**Hand-over after the customer visit**

The customer builds gantry loaders for machine tools, leases them to machining shops and pays for every repair. Between the loader's wrist and its double gripper it wants a pneumatic rotary swivel unit, to swap the finished part for the raw one. Volume is 1,000 a year. Works cost should stay near 500 euros.

**Duty**
- 90° swing in about 0.5 s (180°/s), 20 N m at 6 bar. About ten swings a minute, two shifts.
- Payload 8 kg, centred on the axis, inertia up to 0.5 kg m². It must arrive without a bang or rebound.
- Gripper face takes 2,900 N along the axis together with 68 N m of tilt.
- Each end position adjustable by at least 3° either way.
- Coolant and chips: IP67.

**Room and access**
- At most 250 mm long, 130 mm wide and 80 mm deep along the output axis; at most 5 kg.
- Hoses arrive at one end, where no hand fits once the unit is mounted. Both end positions are set from the other end.
- Whatever wears in stopping the load must be changed there, on the machine, without setting the end positions again.

**Must fit**
- Gripper: four M8 on a 30.5 mm circle. Midway between them, on a 32 mm circle, two 8 H7 dowel holes and two 8 H7 seats for M6 fitting screws to ISO 7379. At least 16 mm clear through the middle for hoses.
- Loader: two fixings 70 mm apart, centred on the output axis, M8 from the gripper side or M10 from behind with 14 mm centring sleeves.
- Air: 4.5 to 8 bar from the loader's soft-start and 5/2 valves. G1/8 hoses, or no hoses, through two M5 ports in the mounting face, 65 mm from the axis towards the hose end and 66 mm apart.
- The loader's own cylinder switches, heads up to 6.2 mm, must read both ends.

**Design reasoning**

### What the swing costs in energy

The mean speed is 3.14 rad/s. I allow a peak of twice that, so the load brings ½ × 0.5 × 6.28² = 9.9 J to each end. The air keeps pushing while the load slows, and this is worst at 8 bar. Stopping therefore shapes the unit as much as torque does.

### Two racks, so that both stops face the fitter

| Choice | Option, sized for this brief | Verdict |
|---|---|---|
| Drive | One rack piston: 57 mm bore on the same pinion | Its stops lie at opposite ends, one out of reach; it also pushes the pinion sideways with 1.5 kN |
| | Rotary vane: 35 mm wide on a 34 mm hub, 103 mm chamber | Fits, but its seals have corners that leak, and a damper needs an outside arm |
| | **Two opposed rack pistons, 40 mm bore** | Round seals, a pure couple on the pinion while it drives, both stops at one end |
| Stopping | Rubber buffers | Give much of the energy back as rebound |
| | **Bought hydraulic absorbers, 30 J** | Changed as a unit |
| Body | Milled from a 3.7 kg block | Two 170 mm long air holes and undercut switch slots to cut |
| | Casting | Boring can open pores into 8 bar |
| | **Extruded profile** | Bores, galleries and slots come with the bar |

Each piston gives 1,257 mm² × 0.6 MPa = 754 N. On a pitch radius of 16.5 mm, two give 24.9 N m. I expect 80% after seals and teeth, which is 20 N m, or 26.5 N m at 8 bar. The stroke is 16.5 × π/2 = 25.9 mm, or 0.288 mm a degree.

### Landing on steel, not on the damper

One piston lands at each end of the swing. Its absorber works over the last 10 mm, about 35°. At 8 bar the drive adds 2 × 1,005 N × 0.01 m × 0.8 = 16 J, so the absorber takes 26 J of its 30 J, at a mean force of 2.6 kN.

The absorber sits inside a threaded stop sleeve that reaches into a pocket in the piston. A hardened insert in the piston meets the absorber's rod first, then the sleeve's nose, with 0.5 mm of absorber travel left. The sleeve, not the damper, thus sets the angle. The absorber unscrews through the sleeve's tail, so changing it leaves the setting alone.

The sleeve turns in its cover on M24 × 1.5 and moves 1.4 mm each way, nominally 4.9°. Its shoulder keeps it from being screwed out.

### Teeth that carry the stop

While one piston is being stopped, the load reaches it through its own mesh: 2.6 kN less its own 1.0 kN of air force is 1.6 kN. I size for 2 kN. With module 1.5, 22 teeth and 14 mm of face, the root sees 2,000 / (14 × 1.5 × 0.33) = 290 MPa. That the case-hardened pinion and induction-hardened racks last at this isn't shown: the absorber's peak force and their fatigue limit in reversed bending are still to be set against it.

### Bearings round an 18 mm hole

Hoses need the middle and the gripper's screws need the ring around it, so the front journal is 40 mm. Two angular contact bearings stand back to back, 40 × 52 × 7 and 25 × 42 × 9 mm, with load centres 68 mm apart. Tilt puts 68 N m / 0.068 m = 1,000 N on each. With full thrust I estimate a static equivalent load of 2.2 kN, against ratings of about 4.5 and 4 kN that the supplier must confirm. Each stop also pushes the pinion sideways with the absorber's 2.6 kN, about 1.3 kN a bearing; I must still add this, and the preload's change as the aluminium warms. Deep-groove bearings without preload would leave play at the gripper; here a nut on the tail sets about 300 N of preload.

### Air to four chambers without outside pipes

Each direction feeds one chamber at each end. Two 6 mm galleries run the length of the profile. At each end an 8 mm riser and a short link lead up to the upper bore, and milled crescents open into the chambers. The riser passes 2.5 mm from the lower bore.

Every way in has a fixed 1.5 mm orifice. An adjustable throttle would cost more, and could be opened until the swing overloads the absorber. For hose-free supply, the M5 set screws come out and plugs replace the fittings.

### Pieces and how they are made

| Piece | Material | Process and what it asks |
|---|---|---|
| Housing | aluminium 6061-T6 | extruded, machined, honed, hard anodised; constant section |
| Pinion | 16MnCr5 | turned, hobbed, case-hardened, ground; a neck for the hob |
| Rack pistons | 42CrMo4 | turned, rack cut and hardened |
| Stop sleeves, bearing nut | 42CrMo4 | turned, ground where struck or sealed |
| Strike inserts, centring sleeves | tool steel O1 | turned, hardened, ground |
| Dome and stop covers | aluminium 6061-T6 | turned, black anodised; one common spigot |
| Lock nuts, passage plugs | 11SMnPb30 | turned |
| Throttle fittings | brass C360 | turned from hexagon bar |
| Guide bands | acetal | injection moulded, split |
| Magnet carriers | acetal | turned |
| Caps | NBR | moulded; stretched off the core |
| Discs, nameplate | PC film | die cut |

Bearings, absorbers, magnets, seals and screw plugs are bought. The absorbers must be a type for pressure chambers, because they stand in the air. There is no cable in the unit: the loader's switches sit in two T-slots and read the upper piston's magnet. Film discs cover three M5 holes for a switch holder.

### Getting the timing right

1. Press in the passage plugs, front bearing and flange seal.
2. Slide in both pistons against a gauge that sets depth and roll. The bores widen to 41 mm at the pinion's window, so the seals pass its edges untouched.
3. Enter the pinion from the gripper side; its 36 mm teeth pass the 40 mm bearing. Two M8 holes line up with tooth gaps and show the timing.
4. Fit the rear bearing, nut and tail seal.
5. Fit the covers with their sleeves and absorbers, then the fittings. Set the ends, tighten the lock nuts and push on the caps.

On the machine, with the air vented, an absorber change needs the cap off and a 6 mm key.

### Check against the brief

- **20 N m at 6 bar:** to be tested. At 80% efficiency the sum gives 19.9 N m, so there is nothing to spare. If the test falls short, the bores must grow; the width limit leaves 12 mm. At an end, where one piston rests on its stop, the other holds the gripper free of play only up to 754 N × 16.5 mm = 12 N m.
- **90° in 0.5 s:** 90° met; the time depends on the orifices and is to be tested.
- **8 kg, 0.5 kg m², soft arrival:** 26 J against 30 J at 8 bar; to be tested. Without the loader's soft start, a first swing at 8 bar could bring 26.5 N m × 1.57 = 42 J, too much for the absorber.
- **Ten swings a minute, two shifts:** to be tested, absorber heating included.
- **2,900 N with 68 N m:** to be tested. The bearings have margin on estimated ratings, before the stops' side load, but the housing under their shoulders thins to about 1 mm where it crosses the bores. Its stress there has to be worked out before release; if too high, the body must be thicker, and the depth limit leaves 4 mm.
- **Adjustment of 3° each way:** met, 4.9° nominal.
- **Size:** met, 220 × 118 × 72 mm plus 4 mm of centring sleeve, or 221 mm long with a stop fully out, when its cap stands 0.9 mm off the nut.
- **5 kg:** met on estimate. The design mass is 4.2 kg; the pieces may add up to 4.5 kg.
- **Setting and wear parts at the free end, setting kept:** met for the absorbers; wear of the strike inserts, which sit inside, is to be tested. They are pressed in, and a new sleeve loses the setting, so if either wears, the landing faces must be redesigned to change from the free end.
- **16 mm for hoses:** met, 18 mm.
- **Gripper, loader and air connections:** sizes met: M8 on 30.5 mm, 8 H7 on 32 mm, fixings 70 mm apart, G1/8 or M5. The M6 threads leave only 1 mm of wall under the front journal, and 0.7 mm at its relief. This stays open: the threads must be kept soft in hardening, and the wall's strength calculated.
- **Switches:** the slots take 6.2 mm heads; reading both ends is to be tested.
- **IP67:** every opening is sealed; to be tested.
- **500 euros:** not costed; the pieces need pricing at 1,000 a year. The extruded body, fixed orifices, bought absorbers and common cover spigot serve it.

There is no brake: without air the gripper swings free. Whether the loader allows that is a question for the customer.

design.py (build123d, millimetres) builds the pieces and their assembly, and ends with product, the parts list, where each made piece names the folder of its shop programs. Its other words: bodies: what moves as one, the first standing still; joins: how the copies of a body hold; joints: a tree, each at 0 in the pose drawn; loose: taken away before the rest moves; flexible: thin and springy; stops: copies that meet at the end of a range; couples: gears, screws, belts and cables; followers: pushed along until they touch; order: each copy with the way it comes from, and how far; show: about six seconds of the product at work; stands: false if it is held, hung or bolted down; mounted: what a wall, door or bench holds; yearly: how many are made in a year; spec: the ratings, loads, sizes and flows of such a product; drives: what moves each axis; tools: tool points with their payload. Part 1 of 2:

FILE: design.py
"""Pneumatic twin-rack swivel unit: 40 mm bores, 90 degrees, hydraulic damping, 20 N m at 6 bar."""

from math import acos, atan2, cos, degrees, pi, radians, sin, tan

from build123d import *


# ---- Housing: x along the pistons, y along the output axis, origin where the two meet
LENGTH, WIDTH = 170, 118
THICK = 69  # the pistons lie midway between the broad faces
END_CHAMFER, FOOT_R, SHOULDER_R = 0.7, 4, 1
CREST, SLOPE = 11, 22  # half of the flat on the sensor side; the slope that carries the slots
REAR_FACET, REAR_FALL = 4, 1
REAR_SLOPE = 27
SLOT_STARTS, SLOT_MOUTH, SLOT_LIP = (0, 8), 5.1, 1.1  # T-slots for cylinder switches with heads to 6.2 mm
SLOT_ROOM, SLOT_DEPTH, SLOT_R, LIP_R = 6.4, 4.6, 0.8, 0.4  # under the lips
GROOVE_START, GROOVE_W, GROOVE_DEPTH = 17, 6, 1.8
BORE, BORE_OFF = 40, 28.5  # H8, honed to Ra 0.4
WINDOW_D, WINDOW_L, WINDOW_RAMP = 41, 35, 1.5  # each bore is wider at the pinion's window, so that a seal passes its edges untouched
MOUTH_D, MOUTH_DEPTH = 46, 5.5  # seat of a cover's O-ring
COVER_THREAD, FINE = 44, 1.5  # M44 x 1.5, six turns engaged, greased; domes take 40 N m, stop covers 60 and lock nuts 30
COVER_CORE, RELIEF_D, RELIEF_FROM, RELIEF_TO, LEAD_IN = 42.4, 44.4, 17.5, 22.5, 2.5
MOUNT_X, MOUNT_CBORE, MOUNT_CBORE_DEPTH, MOUNT_HOLE = 35, 15, 15, 8.5  # takes ISO 4762 M8 from the flange side
MOUNT_THREAD, MOUNT_THREAD_DEPTH = 10, 24  # M10 from the mounting face
CENTRING_D, CENTRING_DEPTH, CENTRING_BORE, CENTRING_PLAY = 14, 4, 10.4, 0.02  # loose sleeves in H7 seats of the mounting face and the host
DISC_D, DISC_PLACES, NOTCH_R, NOTCH_OFF = 19, ((-24, 31), (0, 38), (24, 31)), 3, 10.4
FILM, RECESS, FILM_PLAY = 0.5, 0.7, 0.3
HOLDER_THREAD_DEPTH, HOLDER_DRILL_DEPTH = 7.5, 9.5  # M5 under each disc, for an inductive switch holder
PLATE_L, PLATE_W = 45, 12
EDGE = 0.3
NICK_R, NICK_FALL = 0.5, 0.6  # round groove at a ground shoulder: radius, fall in diameter

# ---- Air: A feeds the lower left and upper right chambers, B the other two
G18, G18_PITCH, G18_CORE = 9.728, 0.907, 8.8  # ISO 228 G1/8
PORT_THREAD_DEPTH, PORT_DRILL_DEPTH = 9.5, 12
GALLERY_Y, GALLERY_Z, LINK_Z = 26.5, -51.5, 4.5
GALLERY_D, LINK_DEPTH = 6, 35
RISER_X, RISER_D, RISER_DEPTH = 54, 8, 61
STOPPER_D, STOPPER_L, STOPPER_SEAL, STOPPER_SEAL_AT = 8.8, 4, (7, 1), 1.4  # closes a riser's mouth
FEED_D, FEED_W, FEED_OFF, FEED_AT = 32, 4, 17, (RELIEF_FROM + RELIEF_TO) / 2  # a crescent from each thread relief into its gallery or link
DIRECT_X, DIRECT_Z, DIRECT_THREAD_DEPTH, DIRECT_DRILL_DEPTH, DIRECT_DEPTH = FEED_AT - LENGTH / 2, 33, 7.5, 8.8, 13.5  # hose-free M5 ports, each with an orifice
DIRECT_SEAL, DIRECT_SEAT, DIRECT_SEAT_DEPTH = (5, 1.5), 7.8, 1.15  # the seat grips its O-ring, and the host's flat plate squeezes it by 23%
DIRECT_PLUG, DIRECT_PLUG_SUNK = (5, 5, 2.5), 1.5  # ISO 4026 M5 x 5 with thread sealant: thread, length, key
PLUG, PLUG_SEAL = (G18, 8, 14, 2.5, 5), (9.5, 1.5)  # G1/8 screw plug: thread, its length, collar, its height, key
FITTING_AF, FITTING_HEX, FITTING_TURN, WASHER_D, WASHER_T = 13, 9.5, 45, 13, 1.8
FITTING_SHANK, FITTING_NECK, FITTING_NECK_D, FITTING_BORE, FITTING_BORE_DEPTH = 9.5, 1.5, 8.4, 4, 5
ORIFICE = 1.5
FITTING_THREAD_DEPTH, FITTING_DRILL_DEPTH = 6, 7.5  # G1/8 for the hose union

# ---- The swing in degrees: in all, the flange from its clockwise end, and in a second
SWING, POSE, SWING_RATE = 90, 19, 180

# ---- Rack and pinion
MODULE, TEETH, PRESSURE_ANGLE, BACKLASH, FACE_WIDTH, RACK_GAPS = 1.5, 22, 20, 0.04, 14, 11
PITCH_R = MODULE * TEETH / 2
TIP_R, ROOT_R = PITCH_R + MODULE, PITCH_R - 1.25 * MODULE
RACK_LINE, RACK_PITCH = BORE_OFF - PITCH_R, pi * MODULE
PER_DEGREE = radians(PITCH_R)
STROKE = SWING * PER_DEGREE
SHIFT = STROKE / 2 - POSE * PER_DEGREE  # of the upper piston from the middle

# ---- Pinion: z along its axis, 0 at the pistons; x along them at mid-swing
FLANGE_D, FLANGE_PROUD, FLANGE_EDGE, CENTRE_BORE = 51, 3, 0.5, 18
HOLE_CIRCLE, SCREW_CIRCLE = 32, 30.5  # of the four fitted holes, and of the four M8
DOWEL_D, FIT_DEPTH = 8, 3  # H7, for ISO 2338 pins and the shoulders of ISO 7379 8-M6 fitting screws
DOWEL_DEPTH, DOWEL_DRILL_DEPTH, M8_DEPTH, M8_DRILL_DEPTH = 7, 7.6, 8.5, 10.5
M6_DEPTH, M6_DRILL_DEPTH = FIT_DEPTH + 11, FIT_DEPTH + 12.5  # a fitting screw's threaded end is 11 long
# Angular contact bearings of 25 degrees, back to back, set by a nut: their load centres lie 68 mm apart.
# 2900 N of thrust either way and 68 N m of tilt together give P0 = 2.2 kN at most, against C0 of 4.5 and 4 kN.
FRONT_BEARING, REAR_BEARING = (40, 52, 7), (25, 42, 9)  # 71808 AC and 71905 AC: bore, outside, width
FRONT_AT, REAR_AT = 22, 20  # their inner faces, from the pistons' plane: both shoulders are clear of the bores
SHAFT_UNDER, SEAT_UNDER = 0.005, 0.015  # journals h5, on which the inner rings slide; seats M7
CHAMBER_D, HUB_ROOM_D, FRONT_SHOULDER_D, ABUTMENT_D, PINION_NECK, NECK_R = 38, 41, 48.5, 43.5, 28.5, 1.5
FLANGE_SEAL, TAIL_SEAL = (45, 52, 4), (35, 42, 4)  # on ground steel, lips outward: coolant stays out, and air that passes a piston escapes
SEAL_LEAD, SEAL_GAP = 1.3, 0.5  # lead-in of a lip's track; between seal and flange
TAIL_THREAD, TAIL_PITCH, TAIL_CORE, TAIL_RELIEF_D, TAIL_RELIEF_W = 24, 1, 22.9, 22.5, 1.5  # M24 x 1
RING_FACE_D, RING_HOLE, RING_CIRCLE, RING_HOLE_DEPTH = 30.4, 2.5, 29, 2.5  # the bearing nut bears on the inner ring alone, and takes a four-pin socket
FLANGE_FACE, TAIL_END = THICK / 2 + FLANGE_PROUD, 0.5 - THICK / 2
FRONT_OUT, REAR_OUT = FRONT_AT + FRONT_BEARING[2], REAR_AT + REAR_BEARING[2]
HUB_FROM = FLANGE_FACE - M6_DRILL_DEPTH - 1  # the neck from the teeth to here leaves room for the hob
FLANGE_BACK, TAIL_SHOULDER, RING_H = FRONT_OUT + FLANGE_SEAL[2] + SEAL_GAP, 1.5 - REAR_AT, -REAR_OUT - TAIL_END
TEETH_FROM, TEETH_TO, TOOTH_EDGE = -FACE_WIDTH / 2, FACE_WIDTH / 2, 0.8
FRONT_SEAT, REAR_SEAT = THICK / 2 - FRONT_AT, THICK / 2 - REAR_AT  # depths in the housing

# ---- Pistons: z along the bore toward the stop, teeth toward +x
PISTON_L, PISTON_D, WAIST_D, WAIST_L = 100, 39.4, 34, 62
POCKET_D, POCKET_FLOOR, CORE_D, CORE_END = 28, 33, 14, -26
BAND_AT, BAND_W, BAND_T, BAND_PLAY, BAND_SLIT = 33, 5.6, 1.5, 0.2, 2
PISTON_SEAL, PISTON_SEAL_AT, PISTON_SQUEEZE = (33.5, 3.5), 44, 0.1  # a light squeeze, for low drag
CLOCK_D, CLOCK_AT, CLOCK_DEPTH = 4, 10, 5  # takes the pin of the timing gauge, which holds the rack square to the pinion
INSERT_D, INSERT_T, INSERT_SHANK = 25, 4, 8
CORE_DRILL, CORE_SEAT = CORE_D - 0.5, INSERT_SHANK + 2
CARRIER_D, CARRIER_H, CARRIER_SEAT, CARRIER_BEVEL = 14, 5.3, 3.5, 1.5  # the bore shuts it in
MAGNET_D, MAGNET_H, MAGNET_AIM = 10, 4, 32  # the upper one faces the two slots and gives them 8 mT; both pistons are built alike
PRESS = 0.04

# ---- Covers and stops: z outward from the housing's end
COVER_D, COVER_H, DOME_RIM, DOME_H = 54, 12, 2, 14
SPIGOT_L, SPIGOT_LAND, COVER_SEAL, COVER_SEAL_AT = 17, 5, (42.5, 2), 2.6
DOME_KEY, DOME_KEY_DEPTH, DOME_PILOT, DOME_HOLLOW, DOME_HOLLOW_DEPTH = 12, 8, 9.5, 32, 15
PIN_HOLE, PIN_CIRCLE, PIN_DEPTH = 5, 40, 6  # for a pin spanner
SLEEVE_THREAD, SLEEVE_CORE, COVER_THREAD_L, COVER_BORE = 24, 22.4, 20, 26  # M24 x 1.5
SLEEVE_D, SLEEVE_L, SLEEVE_TAIL, SLEEVE_AF, SLEEVE_LAND = 21.5, 65.5, 5, 19, 6
SLEEVE_SEAL, SLEEVE_GUIDE, SLEEVE_TAPPED, SLIP = (22.5, 2), 20, 23, 0.1
TRIM = 1.4  # each way: 3 degrees at the flange at least, however the pieces scatter; the sleeve's shoulder keeps it from being screwed out
ABSORBER_THREAD, ABSORBER_CORE, ABSORBER_THREAD_L, ABSORBER_D = 16, 14.5, 20, 13.8  # M16 x 1.5, drawn against its head with 15 N m
ABSORBER_HEAD_D, ABSORBER_HEAD, ABSORBER_KEY, ABSORBER_SEAL, ABSORBER_SEAL_AT = 18.5, 2.5, 6, (13.5, 1.5), 12
ROD_D, ROD_L, DAMPED, RESERVE = 5, 20, 10, 0.5  # the piston lands before the absorber bottoms
COLLAR_H, NUT_AF, NUT_HEX, NUT_CORNERS = 5.5, 32, 7.5, 36.6
NUT_H, NUT_TURNS = COLLAR_H + NUT_HEX, (58, 34)
CAP_D, CAP_TOP_D, CAP_H, CAP_R = 31, 29, 11, 3
CAP_WALL, CAP_GRIP = 2.5, 0.8  # stretched over the sleeve's tail
DOME_R = ((COVER_D / 2) ** 2 + (DOME_H - DOME_RIM) ** 2) / (2 * (DOME_H - DOME_RIM))
NOSE_X = POCKET_FLOOR + INSERT_T + STROKE / 2
SLEEVE_SHOULDER = LENGTH / 2 + COVER_H - COVER_THREAD_L - TRIM - NOSE_X
SLEEVE_SEAL_AT = SLEEVE_SHOULDER - SLEEVE_LAND / 2
UNDERCUT_W, UNDERCUT = 2.65, 2.3  # width and fall in diameter of a fine thread's relief


# ---- Shared features
def half_section(points):
    """A closed (r, z) outline, to be revolved about z."""
    with BuildSketch(Plane.XZ) as sketch:
        Polygon(*points, align=None)
    return sketch.sketch


def rounded(corners):
    """An outline of (u, v, corner radius)."""
    with BuildSketch() as sketch:
        Polygon(*[c[:2] for c in corners], align=None)
        for u, v, r in corners:
            fillet(sketch.vertices().sort_by_distance((u, v, 0))[0], r)
    return sketch.sketch


def point_length(d):
    return d / 2 / tan(radians(59))


def stepped_hole(*steps, mouth=0, point=True):
    """The room of a hole that goes down from z = 0 in steps of (diameter, depth)."""
    r = steps[0][0] / 2
    outline, top = [(0, 0)] + ([(r + mouth, 0)] if mouth else []), mouth
    for d, depth in steps:
        outline += [(d / 2, -top), (d / 2, -depth)]
        top = depth
    with BuildPart() as room:
        revolve(half_section(outline + [(0, -top - point * point_length(steps[-1][0]))]), Axis.Z)
    return room.part


def gland(seal, face_d):
    """Floor diameter and width of the groove for an O-ring that seals on face_d."""
    bore, cord = seal
    return round(2 * (bore + cord) - face_d, 2), {1: 1.3, 1.5: 2, 2: 2.65, 3.5: 4.6}[cord]


def groove(rim_d, floor_d, width, at):
    """The four (r, z) corners of a groove, z rising."""
    return [(rim_d / 2, at - width / 2), (floor_d / 2, at - width / 2), (floor_d / 2, at + width / 2), (rim_d / 2, at + width / 2)]


def grinding_relief(floor_d, at):
    with BuildPart() as relief:
        with BuildSketch(Plane.XZ):
            with Locations((floor_d / 2 + 2 * NICK_R, at)):
                SlotOverall(4 * NICK_R, 2 * NICK_R)
        revolve(axis=Axis.Z)
    return relief.part


def hexagon(across_flats, z=0):
    with BuildSketch(Plane.XY.offset(z)) as sketch:
        RegularPolygon(across_flats / 2, 6, major_radius=False)
    return sketch.sketch


# ---- Housing
def on_slope(along, depth=0):
    a = radians(SLOPE)
    return -CREST - along * cos(a) + depth * sin(a), WIDTH / 2 - along * sin(a) - depth * cos(a)


def housing_outline(slots=True):
    """The extrusion's outline as (y, z, corner radius), anticlockwise."""
    y, z, facet = THICK / 2, WIDTH / 2, CREST + REAR_FACET
    corners = [(-y, -z, FOOT_R), (y, -z, FOOT_R), (y, z - REAR_FALL - (y - facet) * tan(radians(REAR_SLOPE)), SHOULDER_R), (facet, z - REAR_FALL, SHOULDER_R), (CREST, z, SHOULDER_R)]
    if slots:
        under = (SLOT_ROOM - SLOT_MOUTH) / 2
        side = [(0, 0, LIP_R), (0, SLOT_LIP, LIP_R), (-under, SLOT_LIP + under, LIP_R), (-under, SLOT_DEPTH, SLOT_R)]
        for start in SLOT_STARTS:
            corners += [(*on_slope(start + s, d), r) for s, d, r in side] + [(*on_slope(start + SLOT_MOUTH - s, d), r) for s, d, r in side[::-1]]
        corners += [(*on_slope(GROOVE_START + s, d), LIP_R) for s, d in ((0, 0), (0, GROOVE_DEPTH), (GROOVE_W, GROOVE_DEPTH), (GROOVE_W, 0))]
    else:
        corners += [(-CREST, z, SHOULDER_R)]
    return corners + [(*on_slope((y - CREST) / cos(radians(SLOPE))), SHOULDER_R)]


def mouth_outline():
    """A bore's mouth as (r, z), inward from the end face: O-ring seat, thread, relief, lead-in for the piston seal."""
    return [(MOUTH_D / 2 + 0.5, 0), (MOUTH_D / 2, -1), (MOUTH_D / 2, -MOUTH_DEPTH), (COVER_THREAD / 2, -MOUTH_DEPTH), (COVER_THREAD / 2, -RELIEF_FROM),
            (RELIEF_D / 2, -RELIEF_FROM), (RELIEF_D / 2, -RELIEF_TO), (COVER_CORE / 2, -RELIEF_TO), (BORE / 2, -RELIEF_TO - LEAD_IN)]


def window_outline():
    """The wider length of a bore as (r, z), with the ramps that lead a piston seal back in."""
    half = WINDOW_L / 2
    return [(BORE / 2, -half - WINDOW_RAMP), (WINDOW_D / 2, -half), (WINDOW_D / 2, half), (BORE / 2, half + WINDOW_RAMP)]


def at_end(end, y, z):
    return Plane((end * LENGTH / 2, y, z), z_dir=(end, 0, 0))


def at_face(side, x, z):
    """On the flange side (-1) or the mounting face (1)."""
    return Plane((x, side * THICK / 2, z), x_dir=(1, 0, 0), z_dir=(0, side, 0))


def at_riser(end):
    return Plane((end * RISER_X, -end * GALLERY_Y, -WIDTH / 2), z_dir=(0, 0, -1))


def feeds(end):
    """For both chambers at that end, as (y, z): the bore's axis, and the centre of the crescent that leads to its link or gallery."""
    ways = ((Vector(0, BORE_OFF), Vector(-end * GALLERY_Y, LINK_Z)), (Vector(0, -BORE_OFF), Vector(end * GALLERY_Y, GALLERY_Z)))
    return [(tuple(axis)[:2], tuple(axis + (passage - axis).normalized() * FEED_OFF)[:2]) for axis, passage in ways]


def make_housing():
    with BuildPart() as envelope:
        extrude(Plane.YZ * rounded(housing_outline(slots=False)), LENGTH / 2, both=True)
        chamfer(envelope.edges().group_by(Axis.X)[0] + envelope.edges().group_by(Axis.X)[-1], END_CHAMFER)
    with BuildPart() as mouth:
        revolve(half_section([(0, 0), *mouth_outline(), (0, -RELIEF_TO - LEAD_IN)]), Axis.Z)
    with BuildPart() as window:
        revolve(half_section([(0, window_outline()[0][1]), *window_outline(), (0, window_outline()[-1][1])]), Axis.Z)
    with BuildPart() as housing:
        with BuildSketch(Plane.YZ):
            add(rounded(housing_outline()))
            with Locations((0, BORE_OFF), (0, -BORE_OFF)):
                Circle(BORE / 2, mode=Mode.SUBTRACT)
            with Locations((GALLERY_Y, GALLERY_Z), (-GALLERY_Y, GALLERY_Z)):
                Circle(GALLERY_D / 2, mode=Mode.SUBTRACT)
        extrude(amount=LENGTH / 2, both=True)
        add(envelope.part, mode=Mode.INTERSECT)
        # Mouths of the bores
        with Locations(*[at_end(end, 0, s * BORE_OFF) for end in (1, -1) for s in (1, -1)]):
            add(mouth.part, mode=Mode.SUBTRACT)
        # Pinion chamber with both bearing seats
        with Locations(*[Plane((0, 0, s * BORE_OFF), x_dir=(0, 0, s), z_dir=(1, 0, 0)) for s in (1, -1)]):
            add(window.part, mode=Mode.SUBTRACT)
        with Locations(at_face(-1, 0, 0)):
            add(stepped_hole((FRONT_BEARING[1] - SEAT_UNDER, FRONT_SEAT), (FRONT_SHOULDER_D, FRONT_SEAT + 1), (HUB_ROOM_D, FRONT_SEAT + 2), (CHAMBER_D, THICK),
                             mouth=EDGE, point=False), mode=Mode.SUBTRACT)
        with Locations(at_face(1, 0, 0)):
            add(stepped_hole((REAR_BEARING[1] - SEAT_UNDER, REAR_SEAT), mouth=2 * EDGE, point=False), mode=Mode.SUBTRACT)
        # Mounting holes
        with Locations(*[at_face(-1, s * MOUNT_X, 0) for s in (1, -1)]):
            add(stepped_hole((MOUNT_CBORE, MOUNT_CBORE_DEPTH), (MOUNT_HOLE, THICK), mouth=EDGE), mode=Mode.SUBTRACT)
        with Locations(*[at_face(1, s * MOUNT_X, 0) for s in (1, -1)]):
            add(stepped_hole((CENTRING_D, CENTRING_DEPTH), (MOUNT_THREAD, MOUNT_THREAD_DEPTH), mouth=EDGE, point=False), mode=Mode.SUBTRACT)
        # Recesses for the discs and the nameplate
        with Locations(*[at_face(-1, x, z) for x, z in DISC_PLACES]):
            add(stepped_hole((DISC_D, RECESS), (5, HOLDER_THREAD_DEPTH), (4.2, HOLDER_DRILL_DEPTH)), mode=Mode.SUBTRACT)
        with BuildSketch(Plane.XY.offset(WIDTH / 2)):
            SlotOverall(PLATE_L, PLATE_W)
        extrude(amount=-RECESS, mode=Mode.SUBTRACT)
        # Air passages
        with Locations(*[at_end(end, s * GALLERY_Y, GALLERY_Z) for end in (1, -1) for s in (1, -1)]):
            add(stepped_hole((G18, PORT_THREAD_DEPTH), (G18_CORE, PORT_DRILL_DEPTH)), mode=Mode.SUBTRACT)
        with Locations(*[at_end(end, -end * GALLERY_Y, LINK_Z) for end in (1, -1)]):
            add(stepped_hole((G18, PORT_THREAD_DEPTH), (G18_CORE, LINK_DEPTH)), mode=Mode.SUBTRACT)
        with Locations(at_riser(1), at_riser(-1)):
            add(stepped_hole((STOPPER_D, STOPPER_L), (RISER_D, RISER_DEPTH), mouth=EDGE), mode=Mode.SUBTRACT)
        for end in (1, -1):
            with BuildSketch(Plane.YZ.offset(end * (LENGTH / 2 - FEED_AT))):
                with Locations(*[centre for _, centre in feeds(end)]):
                    Circle(FEED_D / 2)
            extrude(amount=FEED_W / 2, both=True, mode=Mode.SUBTRACT)
        with Locations(*[at_face(1, DIRECT_X, s * DIRECT_Z) for s in (1, -1)]):
            add(stepped_hole((DIRECT_SEAT, DIRECT_SEAT_DEPTH), (5, DIRECT_THREAD_DEPTH), (4.2, DIRECT_DRILL_DEPTH)), mode=Mode.SUBTRACT)
            add(stepped_hole((ORIFICE, DIRECT_DEPTH)), mode=Mode.SUBTRACT)
    return housing.part


# ---- Pinion
def tail_outline(stock=0):
    """The pinion from its tail to the teeth as (r, z): thread, rear journal, neck; stock is left on the faces that are ground."""
    crest, journal, neck, start = TAIL_THREAD / 2, (REAR_BEARING[0] - SHAFT_UNDER) / 2 + stock, PINION_NECK / 2, TAIL_RELIEF_W - REAR_OUT
    return [(crest - 0.6, TAIL_END), (crest, TAIL_END + 0.6), (crest, start), (journal, start + 2 * (journal - crest)), (journal, TAIL_SHOULDER), (neck, TAIL_SHOULDER), (neck, TEETH_FROM)]


def gear_outline():
    return [(TIP_R - TOOTH_EDGE, TEETH_FROM), (TIP_R, TEETH_FROM + TOOTH_EDGE), (TIP_R, TEETH_TO - TOOTH_EDGE), (TIP_R - TOOTH_EDGE, TEETH_TO)]


def head_outline(stock=0):
    """The pinion from its neck to the flange face as (r, z): front journal, abutment, seal track, flange."""
    journal, abutment, track, flange = (FRONT_BEARING[0] - SHAFT_UNDER) / 2, ABUTMENT_D / 2, FLANGE_SEAL[0] / 2, FLANGE_D / 2
    return [(journal - 1, HUB_FROM), (journal + stock, HUB_FROM + 1.5 * (1 + stock)), (journal + stock, FRONT_OUT), (abutment, FRONT_OUT),
            (track + stock, FRONT_OUT + SEAL_LEAD * (1 + stock / (track - abutment))), (track + stock, FLANGE_BACK),
            (flange - EDGE, FLANGE_BACK), (flange, FLANGE_BACK + EDGE), (flange, FLANGE_FACE - FLANGE_EDGE), (flange - FLANGE_EDGE - stock, FLANGE_FACE + stock)]


def tail_relief():
    """Floor diameter, width and middle of the thread's relief."""
    return TAIL_RELIEF_D, TAIL_RELIEF_W, TAIL_RELIEF_W / 2 - REAR_OUT


def pinion_reliefs():
    """Floor diameter and middle of the grinding reliefs at the shoulders of both journals and of the seal track."""
    return [(d - NICK_FALL, shoulder - NICK_R) for d, shoulder in ((REAR_BEARING[0], TAIL_SHOULDER), (FRONT_BEARING[0], FRONT_OUT), (FLANGE_SEAL[0], FLANGE_BACK))]


def tooth_gap():
    """The room between two involute teeth, centred on +x."""
    base = PITCH_R * cos(radians(PRESSURE_ANGLE))
    involute = lambda r: tan(acos(base / r)) - acos(base / r)
    angle = lambda r: (RACK_PITCH / 2 + BACKLASH) / (2 * PITCH_R) - involute(PITCH_R) + involute(max(r, base))
    flank = [(r * cos(angle(r)), r * sin(angle(r))) for r in (base + (TIP_R + 0.3 - base) * (k / 6) ** 1.5 for k in range(7))]
    root = (ROOT_R * cos(0.75 * angle(base)), ROOT_R * sin(0.75 * angle(base)))
    with BuildSketch() as gap:
        with BuildLine():
            Line(root, flank[0])
            Spline(*flank)
            mirror(about=Plane.XZ)
            Line(flank[-1], (flank[-1][0], -flank[-1][1]))
            ThreePointArc(root, (ROOT_R, 0), (root[0], -root[1]))
        make_face()
    return gap.sketch


def make_pinion():
    bore, neck = CENTRE_BORE / 2, PINION_NECK / 2
    with BuildPart() as pinion:
        revolve(half_section([*tail_outline(), *gear_outline(), (neck, TEETH_TO), (neck, HUB_FROM), *head_outline(),
                              (bore + EDGE, FLANGE_FACE), (bore, FLANGE_FACE - EDGE), (bore, TAIL_END + EDGE), (bore + EDGE, TAIL_END)]), Axis.Z)
        fillet(pinion.edges().filter_by(GeomType.CIRCLE).sort_by_distance((neck, 0, HUB_FROM))[0], NECK_R)
        revolve(half_section(groove(PINION_NECK, *tail_relief())), Axis.Z, mode=Mode.SUBTRACT)
        for relief in pinion_reliefs():
            add(grinding_relief(*relief), mode=Mode.SUBTRACT)
        # A tooth gap lies in line with each of two M8 holes, which thus show the timing
        with BuildSketch(Plane.XY.offset(TEETH_FROM)):
            with PolarLocations(0, TEETH):
                add(tooth_gap())
        extrude(amount=FACE_WIDTH, mode=Mode.SUBTRACT)
        with Locations((0, 0, FLANGE_FACE)):
            with PolarLocations(HOLE_CIRCLE / 2, 2, start_angle=SWING / 2):
                add(stepped_hole((DOWEL_D, FIT_DEPTH), mouth=EDGE, point=False), mode=Mode.SUBTRACT)
                with Locations((0, 0, -FIT_DEPTH)):
                    add(stepped_hole((6, M6_DEPTH - FIT_DEPTH), (5, M6_DRILL_DEPTH - FIT_DEPTH), mouth=EDGE, point=False), mode=Mode.SUBTRACT)
            with PolarLocations(HOLE_CIRCLE / 2, 2, start_angle=-SWING / 2):
                add(stepped_hole((DOWEL_D, DOWEL_DEPTH), (DOWEL_D - 0.2, DOWEL_DRILL_DEPTH), mouth=EDGE), mode=Mode.SUBTRACT)
            with PolarLocations(SCREW_CIRCLE / 2, 4):
                add(stepped_hole((8, M8_DEPTH), (6.8, M8_DRILL_DEPTH)), mode=Mode.SUBTRACT)
    return pinion.part


def ring_outline(stock=0):
    """The bearing nut's outside as (r, z), from the face on the inner ring: step, seal track, lead-in."""
    face, track = RING_FACE_D / 2, TAIL_SEAL[0] / 2
    return [(face, 0), (face + EDGE, EDGE), (track - EDGE, EDGE), (track + stock, 2 * EDGE + stock), (track + stock, RING_H - SEAL_LEAD - 2 * stock), (track - SEAL_LEAD / 2, RING_H)]


def make_bearing_nut():
    with BuildPart() as nut:
        revolve(half_section([(TAIL_THREAD / 2, 0), *ring_outline(), (TAIL_THREAD / 2, RING_H)]), Axis.Z)
        with Locations((0, 0, RING_H)), PolarLocations(RING_CIRCLE / 2, 4):
            add(stepped_hole((RING_HOLE, RING_HOLE_DEPTH)), mode=Mode.SUBTRACT)
    return nut.part


# ---- Pistons
def piston_outline():
    """The turned outside of one half as (r, z), from the waist to the end."""
    r, end = PISTON_D / 2, PISTON_L / 2
    return [(WAIST_D / 2, WAIST_L / 2), (r - 0.5, WAIST_L / 2), (r, WAIST_L / 2 + 0.5), (r, end - 1.5), (r - 0.6, end)]


def piston_grooves():
    """Floor diameter, width and middle of the grooves in a head."""
    return [(BORE - BAND_PLAY - 2 * BAND_T, BAND_W + 0.2, BAND_AT + BAND_W / 2), (BORE - 2 * PISTON_SEAL[1] * (1 - PISTON_SQUEEZE), gland(PISTON_SEAL, BORE)[1], PISTON_SEAL_AT)]


def at_magnet():
    return Rot(0, 0, MAGNET_AIM) * Rot(0, -90, 0) * Pos(0, 0, WAIST_D / 2)


def make_piston():
    half, end, lean = piston_outline(), PISTON_L / 2, tan(radians(PRESSURE_ANGLE))
    tip, root, gap = RACK_LINE + MODULE, RACK_LINE - 1.25 * MODULE, RACK_PITCH / 4 + BACKLASH / 2
    with BuildPart() as piston:
        revolve(half_section([(0, -end), *[(r, -z) for r, z in half[::-1]], *half, (0, end)]), Axis.Z)
        for floor, width, at in piston_grooves():
            for s in (1, -1):
                revolve(half_section(groove(BORE, floor, width, s * at)), Axis.Z, mode=Mode.SUBTRACT)
        with Locations(Plane.XY.offset(end), Plane((0, 0, -end), z_dir=(0, 0, -1))):
            add(stepped_hole((POCKET_D, end - POCKET_FLOOR), mouth=0.5, point=False), mode=Mode.SUBTRACT)
        with Locations((0, 0, POCKET_FLOOR)):
            add(stepped_hole((CORE_D, CORE_SEAT), (CORE_DRILL, POCKET_FLOOR - CORE_END), mouth=0.5), mode=Mode.SUBTRACT)
        with Locations(Plane((-CLOCK_AT, 0, -POCKET_FLOOR), z_dir=(0, 0, -1))):
            add(stepped_hole((CLOCK_D, CLOCK_DEPTH)), mode=Mode.SUBTRACT)
        # Rack
        with Locations((tip, 0, 0)):
            Box(BORE, BORE, WAIST_L, align=(Align.MIN, Align.CENTER, Align.CENTER), mode=Mode.SUBTRACT)
        with BuildSketch(Plane.XZ):
            with GridLocations(0, RACK_PITCH, 1, RACK_GAPS):
                Polygon(*[(x, s * (gap + (x - RACK_LINE) * lean)) for x, s in ((root, -1), (tip, -1), (tip, 1), (root, 1))], align=None)
        extrude(amount=BORE / 2, both=True, mode=Mode.SUBTRACT)
        # Seat of the magnet carrier, behind the rack
        with Locations(at_magnet()):
            add(stepped_hole((CARRIER_D, CARRIER_SEAT), point=False), mode=Mode.SUBTRACT)
    return piston.part


def insert_outline(stock=0):
    shank, head = (CORE_D + PRESS) / 2, INSERT_D / 2
    return [(shank - 0.4, -INSERT_SHANK), (shank + stock, 2.5 * (0.4 + stock) - INSERT_SHANK), (shank + stock, 0), (head, 0), (head, INSERT_T - 0.5), (head - 0.5 - stock, INSERT_T + stock)]


def make_strike_insert():
    with BuildPart() as insert:
        revolve(half_section([(0, -INSERT_SHANK), *insert_outline(), (0, INSERT_T)]), Axis.Z)
        add(grinding_relief(CORE_D - NICK_FALL, -NICK_R), mode=Mode.SUBTRACT)
    return insert.part


def make_guide_band():
    r = (BORE - BAND_PLAY) / 2
    with BuildPart() as band:
        with BuildSketch():
            Circle(r)
            Circle(r - BAND_T, mode=Mode.SUBTRACT)
            with Locations((r, 0)):
                Rectangle(4 * BAND_T, BAND_SLIT, mode=Mode.SUBTRACT)
        extrude(amount=BAND_W / 2, both=True)
    return band.part


def carrier_outline():
    r = CARRIER_D / 2 + PRESS
    return [(r - EDGE, 0), (r, 2 * EDGE), (r, CARRIER_H - CARRIER_BEVEL), (r - CARRIER_BEVEL, CARRIER_H)]


def make_magnet_carrier():
    with BuildPart() as carrier:
        revolve(half_section([(0, 0), *carrier_outline(), (0, CARRIER_H)]), Axis.Z)
        Hole((MAGNET_D + SLIP) / 2, MAGNET_H + SLIP / 2)
    return carrier.part


# ---- Covers and stops
def spigot_outline():
    """The spigot that both kinds of cover share, as (r, z) from its end to the flange."""
    r, land = COVER_THREAD / 2, (MOUTH_D - SLIP) / 2
    return [(r - 1, -SPIGOT_L), (r, 1 - SPIGOT_L), (r, -SPIGOT_LAND), (land - EDGE, -SPIGOT_LAND), (land, EDGE - SPIGOT_LAND), (land, 0), (COVER_D / 2 - EDGE, 0), (COVER_D / 2, EDGE)]


def spigot_grooves():
    return [(COVER_THREAD - UNDERCUT, UNDERCUT_W, -SPIGOT_LAND - UNDERCUT_W / 2), (*gland(COVER_SEAL, MOUTH_D), -COVER_SEAL_AT)]


def make_dome_cover():
    with BuildPart() as cover:
        with BuildSketch(Plane.XZ):
            with BuildLine():
                Polyline((0, DOME_H), (0, -SPIGOT_L), *spigot_outline(), (COVER_D / 2, DOME_RIM))
                RadiusArc((COVER_D / 2, DOME_RIM), (0, DOME_H), -DOME_R)
            make_face()
        revolve(axis=Axis.Z)
        for floor, width, at in spigot_grooves():
            revolve(half_section(groove(MOUTH_D, floor, width, at)), Axis.Z, mode=Mode.SUBTRACT)
        with Locations(Plane((0, 0, -SPIGOT_L), z_dir=(0, 0, -1))):
            add(stepped_hole((DOME_HOLLOW, DOME_HOLLOW_DEPTH), mouth=0.5, point=False), mode=Mode.SUBTRACT)
        with Locations((0, 0, DOME_H)):
            add(stepped_hole((DOME_KEY, DOME_PILOT)), mode=Mode.SUBTRACT)
        extrude(hexagon(DOME_KEY, DOME_H), -DOME_KEY_DEPTH, mode=Mode.SUBTRACT)
    return cover.part


def cover_bore():
    """The stop cover's bore for the sleeve's seal as (r, z), from its lead-in to the thread."""
    r, step = COVER_BORE / 2, COVER_H - COVER_THREAD_L
    return [(r + 0.6, -SPIGOT_L), (r, 1.5 - SPIGOT_L), (r, step), (SLEEVE_THREAD / 2, step)]


def make_stop_cover():
    with BuildPart() as cover:
        revolve(half_section([*cover_bore()[::-1], *spigot_outline(), (COVER_D / 2, COVER_H - EDGE), (COVER_D / 2 - EDGE, COVER_H), (SLEEVE_THREAD / 2, COVER_H)]), Axis.Z)
        for floor, width, at in spigot_grooves():
            revolve(half_section(groove(MOUTH_D, floor, width, at)), Axis.Z, mode=Mode.SUBTRACT)
        with Locations((0, 0, COVER_H)), PolarLocations(PIN_CIRCLE / 2, 2):
            add(stepped_hole((PIN_HOLE, PIN_DEPTH)), mode=Mode.SUBTRACT)
    return cover.part


def sleeve_outline(stock=0):
    """The stop sleeve's outside as (r, z), from the nose: stem, seal land, thread, tail."""
    r, land, crest = SLEEVE_D / 2, (COVER_BORE - SLIP) / 2, SLEEVE_THREAD / 2
    start, thread_end = SLEEVE_SHOULDER - SLEEVE_LAND, SLEEVE_L - SLEEVE_TAIL
    return [(r - 0.5 - stock, -stock), (r, 0.5), (r, start), (land - EDGE, start), (land, start + EDGE), (land, SLEEVE_SHOULDER), (crest, SLEEVE_SHOULDER),
            (crest, thread_end - crest + r), (r, thread_end), (r, SLEEVE_L - 0.5), (r - 0.5, SLEEVE_L)]


def sleeve_grooves():
    return [(SLEEVE_THREAD - UNDERCUT, UNDERCUT_W, SLEEVE_SHOULDER + UNDERCUT_W / 2), (*gland(SLEEVE_SEAL, COVER_BORE), SLEEVE_SEAL_AT)]


def make_stop_sleeve():
    with BuildPart() as sleeve:
        revolve(half_section([(0, 0), *sleeve_outline(), (0, SLEEVE_L)]), Axis.Z)
        for floor, width, at in sleeve_grooves():
            revolve(half_section(groove(COVER_BORE, floor, width, at)), Axis.Z, mode=Mode.SUBTRACT)
        with Locations((0, 0, SLEEVE_L)):
            add(stepped_hole((ABSORBER_THREAD, SLEEVE_TAPPED), (ABSORBER_CORE, SLEEVE_L - SLEEVE_GUIDE), (ABSORBER_D + SLIP, SLEEVE_L)), mode=Mode.SUBTRACT)
        revolve(half_section(groove(ABSORBER_D, *gland(ABSORBER_SEAL, ABSORBER_D), ABSORBER_SEAL_AT)), Axis.Z, mode=Mode.SUBTRACT)
        with BuildSketch(Plane.XY.offset(SLEEVE_L)):
            Circle(SLEEVE_THREAD)
            Rectangle(2 * SLEEVE_THREAD, SLEEVE_AF, mode=Mode.SUBTRACT)
        extrude(amount=-SLEEVE_TAIL, mode=Mode.SUBTRACT)
    return sleeve.part


def nut_outline():
    r, hub = COVER_D / 2, NUT_CORNERS / 2
    return [(r - EDGE, 0), (r, EDGE), (r, COLLAR_H - 0.5), (r - 0.5, COLLAR_H), (hub, COLLAR_H), (hub, NUT_H - EDGE), (hub - EDGE, NUT_H)]


def make_lock_nut():
    with BuildPart() as nut:
        revolve(half_section([(SLEEVE_THREAD / 2, 0), *nut_outline(), (SLEEVE_THREAD / 2, NUT_H)]), Axis.Z)
        with BuildSketch(Plane.XY.offset(COLLAR_H)):
            Circle(COVER_D / 2)
            RegularPolygon(NUT_AF / 2, 6, major_radius=False, mode=Mode.SUBTRACT)
        extrude(amount=NUT_HEX, mode=Mode.SUBTRACT)
    return nut.part


def make_cap():
    r = (SLEEVE_D - CAP_GRIP) / 2
    with BuildPart() as cap:
        revolve(half_section([(r + 1.6, 0), (CAP_D / 2, 0), (CAP_TOP_D / 2, CAP_H), (0, CAP_H), (0, CAP_H - CAP_WALL), (r, CAP_H - CAP_WALL), (r, 1.6)]), Axis.Z)
        fillet(cap.edges().filter_by(GeomType.CIRCLE).sort_by(Axis.Z)[-1], CAP_R)
    return cap.part


# ---- Fittings and covers of film
def fitting_shank():
    """The G1/8 shank as (r, z), from its tip to the end of the thread."""
    r = G18 / 2
    return [(r - 0.7, -FITTING_SHANK), (r, 0.7 - FITTING_SHANK), (r, -FITTING_NECK)]


def fitting_bevel():
    return [(FITTING_AF / 2, FITTING_HEX), (FITTING_AF / 2 + 1.5, FITTING_HEX - 0.8)]


def make_throttle_fitting():
    neck = FITTING_NECK_D / 2
    with BuildPart() as fitting:
        extrude(hexagon(FITTING_AF), FITTING_HEX)
        revolve(half_section([*fitting_bevel(), (FITTING_AF, FITTING_HEX)]), Axis.Z, mode=Mode.SUBTRACT)
        revolve(half_section([(0, -FITTING_SHANK), *fitting_shank(), (neck, -FITTING_NECK), (neck, 0), (0, 0)]), Axis.Z)
        with Locations((0, 0, FITTING_HEX)):
            add(stepped_hole((G18, FITTING_THREAD_DEPTH), (G18_CORE, FITTING_DRILL_DEPTH)), mode=Mode.SUBTRACT)
            Hole(ORIFICE / 2)
        with Locations(Plane((0, 0, -FITTING_SHANK), z_dir=(0, 0, -1))):
            add(stepped_hole((FITTING_BORE, FITTING_BORE_DEPTH)), mode=Mode.SUBTRACT)
    return fitting.part


def stopper_outline():
    """From the nose, which slips into the seat ahead of the O-ring, to the land that is pressed in."""
    nose, land = (STOPPER_D - SLIP) / 2, (STOPPER_D + PRESS) / 2
    return [(nose - EDGE, 0), (nose, EDGE), (nose, STOPPER_SEAL_AT), (land, STOPPER_SEAL_AT + EDGE), (land, STOPPER_L)]


def make_passage_plug():
    with BuildPart() as plug:
        revolve(half_section([(0, 0), *stopper_outline(), (0, STOPPER_L)]), Axis.Z)
        revolve(half_section(groove(STOPPER_D + 1, *gland(STOPPER_SEAL, STOPPER_D), STOPPER_SEAL_AT)), Axis.Z, mode=Mode.SUBTRACT)
    return plug.part


def centring_outline(stock=0):
    r, length, lead = (CENTRING_D - CENTRING_PLAY) / 2, 2 * CENTRING_DEPTH, 2 * (EDGE + stock)
    return [(r - EDGE, 0), (r + stock, lead), (r + stock, length - lead), (r - EDGE, length)]


def make_centring_sleeve():
    with BuildPart() as sleeve:
        revolve(half_section([(CENTRING_BORE / 2, 0), *centring_outline(), (CENTRING_BORE / 2, 2 * CENTRING_DEPTH)]), Axis.Z)
    return sleeve.part


def make_cover_disc():
    with BuildPart() as disc:
        with BuildSketch():
            Circle((DISC_D - FILM_PLAY) / 2)
            with Locations((NOTCH_OFF, 0)):
                Circle(NOTCH_R, mode=Mode.SUBTRACT)
        extrude(amount=FILM)
    return disc.part


def make_nameplate():
    with BuildPart() as plate:
        with BuildSketch():
            SlotOverall(PLATE_L - FILM_PLAY, PLATE_W - FILM_PLAY)
        extrude(amount=FILM)
    return plate.part


# ---- Bought parts
def make_ring(inner_d, outer_d, height):
    with BuildPart() as ring:
        with BuildSketch():
            Circle(outer_d / 2)
            Circle(inner_d / 2, mode=Mode.SUBTRACT)
        extrude(amount=height)
    return ring.part


def make_bearing_rings(bore, outside, width):
    """The inner ring, and the outer ring with its balls and cage."""
    split, land = bore + 0.32 * (outside - bore), outside / 2 - 0.16 * (outside - bore)
    inner = split / 2 + SLIP / 2
    with BuildPart() as outer:
        revolve(half_section([(land, 0), (outside / 2, 0), (outside / 2, width), (land, width), (land, width - EDGE), (inner, width - EDGE), (inner, EDGE), (land, EDGE)]), Axis.Z)
        chamfer(outer.edges().filter_by(GeomType.CIRCLE).group_by(Axis.Z)[0].sort_by(SortBy.RADIUS)[-1], EDGE)
    with BuildPart() as ring:
        add(make_ring(bore, split, width))
        chamfer(ring.edges().filter_by(GeomType.CIRCLE).sort_by(SortBy.RADIUS)[:2], EDGE)
    return ring.part, outer.part


def make_o_ring(bore, cord):
    with BuildPart() as ring:
        Torus((bore + cord) / 2, cord / 2)
    return ring.part


def make_shaft_seal(bore, outside, width):
    """Its back stands on z = 0, and both lips lean toward +z."""
    shaft, case = bore / 2, outside / 2
    with BuildPart() as seal:
        revolve(half_section([(shaft + 0.8, 0), (case - EDGE, 0), (case + 0.1, 0.8), (case + 0.1, width), (case - 1, width), (case - 1, 1.2), (shaft + 1.5, 1.2), (shaft + 0.9, width - 0.5),
                              (shaft - 0.25, width - 1), (shaft + 0.4, width - 1.7), (shaft - 0.15, width - 2.2), (shaft + 0.8, 1)]), Axis.Z)
    return seal.part


def make_absorber():
    """Its z is the stop sleeve's."""
    r, thread, head, top = ABSORBER_D / 2, ABSORBER_THREAD / 2, ABSORBER_HEAD_D / 2, SLEEVE_L + ABSORBER_HEAD
    rod, room, wall = (ROD_D + SLIP) / 2, ROD_D - 0.5, ROD_L - DAMPED - 3
    with BuildPart() as absorber:
        revolve(half_section([(rod, RESERVE), (r - 0.5, RESERVE), (r, RESERVE + 1.5), (r, SLEEVE_L - ABSORBER_THREAD_L), (thread, SLEEVE_L - ABSORBER_THREAD_L + 1), (thread, SLEEVE_L),
                              (head, SLEEVE_L), (head, top), (0, top), (0, ROD_L + RESERVE), (room, ROD_L + RESERVE), (room, wall), (rod, wall)]), Axis.Z)
        extrude(hexagon(ABSORBER_KEY, top), -5, mode=Mode.SUBTRACT)
    return absorber.part


def make_absorber_rod():
    r, head = ROD_D / 2, ROD_D - 0.55
    with BuildPart() as rod:
        revolve(half_section([(0, 0), (r - 0.5, 0), (r, 0.5), (r, ROD_L - 3), (head, ROD_L - 3), (head, ROD_L), (0, ROD_L)]), Axis.Z)
    return rod.part


def make_screw_plug(d, length, collar_d, collar_h, key, seal):
    """Its O-ring lies in a recess under the collar."""
    r, collar, recess, depth = d / 2, collar_d / 2, seal[0] / 2 + 1.2 * seal[1], 0.8 * seal[1]
    with BuildPart() as plug:
        revolve(half_section([(0, -length), (r - 0.5, -length), (r, 0.5 - length), (r, depth), (recess, depth), (recess, 0), (collar, 0), (collar, collar_h - 2 * EDGE), (collar - 2 * EDGE, collar_h), (0, collar_h)]), Axis.Z)
        extrude(hexagon(key, collar_h), -key, mode=Mode.SUBTRACT)
    return plug.part


def make_set_screw(d, length, key):
    with BuildPart() as screw:
        Cylinder(d / 2, length, align=(Align.CENTER, Align.CENTER, Align.MAX))
        chamfer(screw.edges().filter_by(GeomType.CIRCLE), 0.5)
        extrude(hexagon(key), -2, mode=Mode.SUBTRACT)
    return screw.part


def make_magnet():
    with BuildPart() as magnet:
        Cylinder(MAGNET_D / 2, MAGNET_H, align=(Align.CENTER, Align.CENTER, Align.MIN))
        chamfer(magnet.edges().filter_by(GeomType.CIRCLE), 0.2)
    return magnet.part

# ---- Places
CENTRE = Pos(0, 0, WIDTH / 2)
OUTPUT = CENTRE * Rot(90, 0, 0)
TURNED = OUTPUT * Rot(0, 0, POSE - SWING / 2)
BACK = CENTRE * Rot(-90, 0, 0)
BORES = [CENTRE * Pos(0, 0, s * BORE_OFF) * Rot(0, 90, 0) for s in (1, -1)]
PISTONS = [BORES[0] * Pos(0, 0, SHIFT), BORES[1] * Pos(0, 0, -SHIFT) * Rot(0, 0, 180)]
STOP_ENDS = [bore * Pos(0, 0, LENGTH / 2) for bore in BORES]
DOME_ENDS = [bore * Rot(180, 0, 0) * Pos(0, 0, LENGTH / 2) for bore in BORES]
SLEEVES = [bore * Pos(0, 0, NOSE_X) for bore in BORES]
TO_STOP = [STROKE / 2 - SHIFT, STROKE / 2 + SHIFT]
ROD_OUT = [min(gap, DAMPED) for gap in TO_STOP]
CARRIERS = [piston * at_magnet() * Pos(0, 0, -CARRIER_SEAT) for piston in PISTONS]
PORTS = [CENTRE * Pos(-LENGTH / 2, s * GALLERY_Y, GALLERY_Z) * Rot(0, -90, 0) for s in (-1, 1)]
PLUGS = [at_end(1, -GALLERY_Y, GALLERY_Z), at_end(1, -GALLERY_Y, LINK_Z), at_end(1, GALLERY_Y, GALLERY_Z), at_end(-1, GALLERY_Y, LINK_Z)]
STOPPERS = [CENTRE * at_riser(end).location * Pos(0, 0, -STOPPER_L) for end in (1, -1)]
DIRECTS = [CENTRE * at_face(1, DIRECT_X, s * DIRECT_Z).location for s in (1, -1)]

if __name__ == "__main__":
    piston, insert, band, carrier, magnet = make_piston(), make_strike_insert(), make_guide_band(), make_magnet_carrier(), make_magnet()
    dome, stop_cover, sleeve, nut, cap = make_dome_cover(), make_stop_cover(), make_stop_sleeve(), make_lock_nut(), make_cap()
    absorber, rod, fitting, washer = make_absorber(), make_absorber_rod(), make_throttle_fitting(), make_ring(G18 + SLIP, WASHER_D, WASHER_T)
    screw_plug, direct_plug, stopper, centring, disc = make_screw_plug(*PLUG, PLUG_SEAL), make_set_screw(*DIRECT_PLUG), make_passage_plug(), make_centring_sleeve(), make_cover_disc()
    plug_seal, direct_seal, stopper_seal = (make_o_ring(*seal) for seal in (PLUG_SEAL, DIRECT_SEAL, STOPPER_SEAL))
    piston_seal, cover_seal, sleeve_seal, absorber_seal = (make_o_ring(*seal) for seal in (PISTON_SEAL, COVER_SEAL, SLEEVE_SEAL, ABSORBER_SEAL))
    front_inner, front_outer = make_bearing_rings(*FRONT_BEARING)
    rear_inner, rear_outer = make_bearing_rings(*REAR_BEARING)
    assembly = Compound(children=[
        CENTRE * make_housing(),  # Housing-1
        TURNED * make_pinion(),  # Pinion-1
        OUTPUT * Pos(0, 0, FRONT_OUT) * make_shaft_seal(*FLANGE_SEAL),  # Flange seal-1
        OUTPUT * Pos(0, 0, FRONT_AT) * front_inner,  # Front bearing inner ring-1
        OUTPUT * Pos(0, 0, FRONT_AT) * front_outer,  # Front bearing outer ring-1
        BACK * Pos(0, 0, REAR_AT) * rear_inner,  # Rear bearing inner ring-1
        BACK * Pos(0, 0, REAR_AT) * rear_outer,  # Rear bearing outer ring-1
        BACK * Pos(0, 0, REAR_OUT) * make_bearing_nut(),  # Bearing nut-1
        BACK * Pos(0, 0, REAR_OUT) * make_shaft_seal(*TAIL_SEAL),  # Tail seal-1
        *[place * piston for place in PISTONS],  # Rack piston
        *[place * Pos(0, 0, POCKET_FLOOR) * insert for place in PISTONS],  # Strike insert
        *[place * Pos(0, 0, s * (BAND_AT + BAND_W / 2)) * Rot(0, 0, 90) * band for place in PISTONS for s in (1, -1)],  # Guide band
        *[place * Pos(0, 0, s * PISTON_SEAL_AT) * piston_seal for place in PISTONS for s in (1, -1)],  # Piston seal
        *[place * carrier for place in CARRIERS],  # Magnet carrier
        *[place * magnet for place in CARRIERS],  # Magnet
        *[place * dome for place in DOME_ENDS],  # Dome cover
        *[place * stop_cover for place in STOP_ENDS],  # Stop cover
        *[place * Pos(0, 0, -COVER_SEAL_AT) * cover_seal for place in DOME_ENDS + STOP_ENDS],  # Cover seal
        *[place * sleeve for place in SLEEVES],  # Stop sleeve
        *[place * Pos(0, 0, SLEEVE_SEAL_AT) * sleeve_seal for place in SLEEVES],  # Sleeve seal
        *[place * Pos(0, 0, ABSORBER_SEAL_AT) * absorber_seal for place in SLEEVES],  # Absorber seal
        *[place * absorber for place in SLEEVES],  # Absorber
        *[place * Pos(0, 0, -out) * rod for place, out in zip(SLEEVES, ROD_OUT)],  # Absorber rod
        *[place * Pos(0, 0, COVER_H) * Rot(0, 0, 270 - turn) * nut for place, turn in zip(STOP_ENDS, NUT_TURNS)],  # Lock nut
        *[place * Pos(0, 0, COVER_H + NUT_H) * cap for place in STOP_ENDS],  # Cap
        *[place * washer for place in PORTS],  # Sealing ring
        *[place * Pos(0, 0, WASHER_T) * Rot(0, 0, FITTING_TURN - 90) * fitting for place in PORTS],  # Throttle fitting
        *[CENTRE * place.location * screw_plug for place in PLUGS],  # Screw plug
        *[CENTRE * place.location * Pos(0, 0, 0.4 * PLUG_SEAL[1]) * plug_seal for place in PLUGS],  # Plug seal
        *[place * Pos(0, 0, -DIRECT_PLUG_SUNK) * direct_plug for place in DIRECTS],  # Direct port plug
        *[place * Pos(0, 0, DIRECT_SEAL[1] / 2 - DIRECT_SEAT_DEPTH) * direct_seal for place in DIRECTS],  # Direct port seal
        *[place * stopper for place in STOPPERS],  # Passage plug
        *[place * Pos(0, 0, STOPPER_SEAL_AT) * stopper_seal for place in STOPPERS],  # Passage seal
        *[CENTRE * at_face(1, s * MOUNT_X, 0).location * Pos(0, 0, -CENTRING_DEPTH) * centring for s in (-1, 1)],  # Centring sleeve
        *[CENTRE * at_face(-1, x, z).location * Pos(0, 0, -RECESS) * Rot(0, 0, degrees(atan2(-z, -x))) * disc for x, z in DISC_PLACES],  # Cover disc
        Pos(0, 0, WIDTH - RECESS) * make_nameplate(),  # Nameplate-1
    ])


def thread(male, d, pitch, start, end):
    return {"male": male, "d": d, "pitch": pitch, "from": list(start), "to": list(end)}


def along_z(male, d, pitch, start, end):
    return thread(male, d, pitch, (0, 0, start), (0, 0, end))


def in_housing(plane, d, pitch, start, end):
    return thread(False, d, pitch, plane.origin - plane.z_dir * start, plane.origin - plane.z_dir * end)


def o_ring(seal):
    return {"bought": f"ORING {seal[0]}x{seal[1]}", "material": "rubber NBR", "finish": "black rubber"}


def shaft_seal(seal):
    return {"bought": f"double-lip shaft seal {seal[0]}x{seal[1]}x{seal[2]} FKM", "material": "rubber FKM", "finish": "black rubber", "grams": 3}


def piston_copies(n):
    return [f"{name}-{n}" for name in ("Rack piston", "Strike insert", "Magnet carrier", "Magnet")] + [f"{name}-{k}" for name in ("Guide band", "Piston seal") for k in (2 * n - 1, 2 * n)]


def piston_steps(n):
    side, aim = 1 if n == 1 else -1, radians(MAGNET_AIM)
    back = [0, -side * sin(aim), side * cos(aim)]
    return [{"group": f"piston {n}", "steps": [
        {"put": [f"Rack piston-{n}"]},
        {"put": [f"Strike insert-{n}"], "from": RIGHT, "travel": 30},
        {"put": [f"Magnet-{n}"], "from": back, "travel": 10},
        {"put": [f"Magnet carrier-{n}"], "from": back, "travel": 10},
        {"put": [f"Guide band-{2 * n - 1}"], "from": RIGHT, "travel": 25},
        {"put": [f"Guide band-{2 * n}"], "from": LEFT, "travel": 25},
        {"put": [f"Piston seal-{2 * n - 1}"], "from": RIGHT, "travel": 15},
        {"put": [f"Piston seal-{2 * n}"], "from": LEFT, "travel": 15}]},
        {"put": [f"@piston {n}"], "from": RIGHT, "travel": 150}]


def plug_steps(plug, seal, way):
    return [{"group": plug.lower(), "steps": [{"put": [plug]}, {"put": [seal], "from": [-v for v in way], "travel": 12}]}, {"put": [f"@{plug.lower()}"], "from": way, "travel": 15}]


def end_steps(n):
    return [
        {"group": f"dome {n}", "steps": [{"put": [f"Dome cover-{n}"]}, {"put": [f"Cover seal-{n}"], "from": RIGHT, "travel": 20}]},
        {"put": [f"@dome {n}"], "from": LEFT, "travel": 25},
        {"group": f"sleeve {n}", "steps": [
            {"put": [f"Stop sleeve-{n}"]},
            {"put": [f"Absorber seal-{n}"], "from": LEFT, "travel": 20},
            {"put": [f"Sleeve seal-{n}"], "from": LEFT, "travel": 35},
            {"put": [f"Absorber-{n}", f"Absorber rod-{n}"], "from": RIGHT, "travel": 80}]},
        {"group": f"stop {n}", "steps": [
            {"put": [f"Stop cover-{n}"]},
            {"put": [f"Cover seal-{n + 2}"], "from": LEFT, "travel": 20},
            {"put": [f"@sleeve {n}"], "from": LEFT, "travel": 55}]},
        {"put": [f"@stop {n}"], "from": RIGHT, "travel": 55},
        {"put": [f"Lock nut-{n}"], "from": RIGHT, "travel": 30},
        {"put": [f"Cap-{n}"], "from": RIGHT, "travel": 15}]


def stop_joints(n):
    """A stop's joints: the cap comes off, the nut is slackened, and the sleeve sets the end position."""
    at, trim = [NOSE_X, 0, AXIS_Z[n - 1]], TRIM / FINE * 360
    return [
        {"name": f"end position {n}", "type": "screw", "on": "housing", "moves": f"sleeve {n}", "at": at, "axis": RIGHT, "pitch": FINE, "range": [-trim, trim],
         "after": {f"lock nut {n}": 360}, "holds_by": [f"Lock nut-{n}", f"Stop cover-{n}"]},
        {"name": f"lock nut {n}", "type": "screw", "on": f"sleeve {n}", "moves": f"nut {n}", "at": at, "axis": RIGHT, "pitch": FINE, "range": [0, 360]},
        {"name": f"cap {n}", "type": "slide", "on": f"sleeve {n}", "moves": f"cap {n}", "at": at, "axis": RIGHT, "range": [0, 15], "loose": True},
        {"name": f"absorber {n}", "type": "slide", "on": f"sleeve {n}", "moves": f"rod {n}", "at": at, "axis": RIGHT, "range": [ROD_OUT[n - 1] - DAMPED, ROD_OUT[n - 1] + RESERVE]}]


RIGHT, LEFT, FRONT, REAR = [1, 0, 0], [-1, 0, 0], [0, -1, 0], [0, 1, 0]
AXIS_Z = [WIDTH / 2 + BORE_OFF, WIDTH / 2 - BORE_OFF]
ABSORBER = "hydraulic shock absorber M16x1.5, 10.5 mm stroke, 30 J, with return spring, for pressure chambers to 8 bar"
FRONT_UNIT = {"bought": "angular contact ball bearing 71808 AC 40x52x7", "material": "bearing steel 100Cr6", "finish": "steel"}
REAR_UNIT = {**FRONT_UNIT, "bought": "angular contact ball bearing 71905 AC 25x42x9"}
SPIGOT_THREAD = along_z(True, COVER_THREAD, FINE, -SPIGOT_LAND - UNDERCUT_W, -SPIGOT_L)
BLACK, BLUE = "#161619 anodised aluminium", "#1f5690 plastic"

product = {
    "name": "Pneumatic twin-rack swivel unit, size 40, 90 degrees",
    "yearly": 1000,
    "pieces": {
        "Housing": {"folder": "housing", "material": "aluminium 6061-T6", "finish": "#8c7357 anodised aluminium", "threads": [
            *[in_housing(at_end(end, 0, s * BORE_OFF), COVER_THREAD, FINE, MOUTH_DEPTH, RELIEF_FROM) for end in (1, -1) for s in (1, -1)],
            *[in_housing(at_end(-1, s * GALLERY_Y, GALLERY_Z), G18, G18_PITCH, 0, PORT_THREAD_DEPTH) for s in (1, -1)],
            *[in_housing(place, G18, G18_PITCH, 0, PORT_THREAD_DEPTH) for place in PLUGS],
            *[in_housing(at_face(1, s * MOUNT_X, 0), MOUNT_THREAD, 1.5, CENTRING_DEPTH, MOUNT_THREAD_DEPTH) for s in (1, -1)]]},
        "Pinion": {"folder": "pinion", "material": "case-hardening steel 16MnCr5", "finish": "#c4c3c6 steel", "threads": [along_z(True, TAIL_THREAD, TAIL_PITCH, TAIL_END, -REAR_OUT)]},
        "Rack piston": {"folder": "rack_piston", "material": "alloy steel 42CrMo4", "finish": "steel"},
        "Strike insert": {"folder": "strike_insert", "material": "tool steel O1", "finish": "steel"},
        "Guide band": {"folder": "guide_band", "material": "acetal (POM)", "finish": "white plastic", "flexible": True},
        "Magnet carrier": {"folder": "magnet_carrier", "material": "acetal (POM)", "finish": "white plastic"},
        "Dome cover": {"folder": "dome_cover", "material": "aluminium 6061-T6", "finish": BLACK, "threads": [SPIGOT_THREAD]},
        "Stop cover": {"folder": "stop_cover", "material": "aluminium 6061-T6", "finish": BLACK,
                       "threads": [SPIGOT_THREAD, along_z(False, SLEEVE_THREAD, FINE, COVER_H, COVER_H - COVER_THREAD_L)]},
        "Stop sleeve": {"folder": "stop_sleeve", "material": "alloy steel 42CrMo4", "finish": "blackened steel", "threads": [
            along_z(True, SLEEVE_THREAD, FINE, SLEEVE_L - SLEEVE_TAIL, SLEEVE_SHOULDER + UNDERCUT_W), along_z(False, ABSORBER_THREAD, FINE, SLEEVE_L, SLEEVE_L - SLEEVE_TAPPED)]},
        "Lock nut": {"folder": "lock_nut", "material": "free-cutting steel 11SMnPb30", "finish": "blackened steel", "threads": [along_z(False, SLEEVE_THREAD, FINE, NUT_H, 0)]},
        "Cap": {"folder": "cap", "material": "rubber NBR", "finish": "#2b2b2e rubber"},
        "Throttle fitting": {"folder": "throttle_fitting", "material": "brass C360", "finish": "nickel", "threads": [along_z(True, G18, G18_PITCH, -FITTING_NECK, -FITTING_SHANK)]},
        "Passage plug": {"folder": "passage_plug", "material": "free-cutting steel 11SMnPb30", "finish": "zinc steel"},
        "Centring sleeve": {"folder": "centring_sleeve", "material": "tool steel O1", "finish": "steel"},
        "Bearing nut": {"folder": "bearing_nut", "material": "alloy steel 42CrMo4", "finish": "blackened steel", "threads": [along_z(False, TAIL_THREAD, TAIL_PITCH, RING_H, 0)]},
        "Cover disc": {"folder": "cover_disc", "material": "PC", "finish": BLUE},
        "Nameplate": {"folder": "nameplate", "material": "PC", "finish": BLUE},
        "Front bearing inner ring": {**FRONT_UNIT, "grams": 12},
        "Front bearing outer ring": {**FRONT_UNIT, "grams": 19},
        "Rear bearing inner ring": {**REAR_UNIT, "grams": 15},
        "Rear bearing outer ring": {**REAR_UNIT, "grams": 27},
        "Tail seal": shaft_seal(TAIL_SEAL),
        "Flange seal": shaft_seal(FLANGE_SEAL),
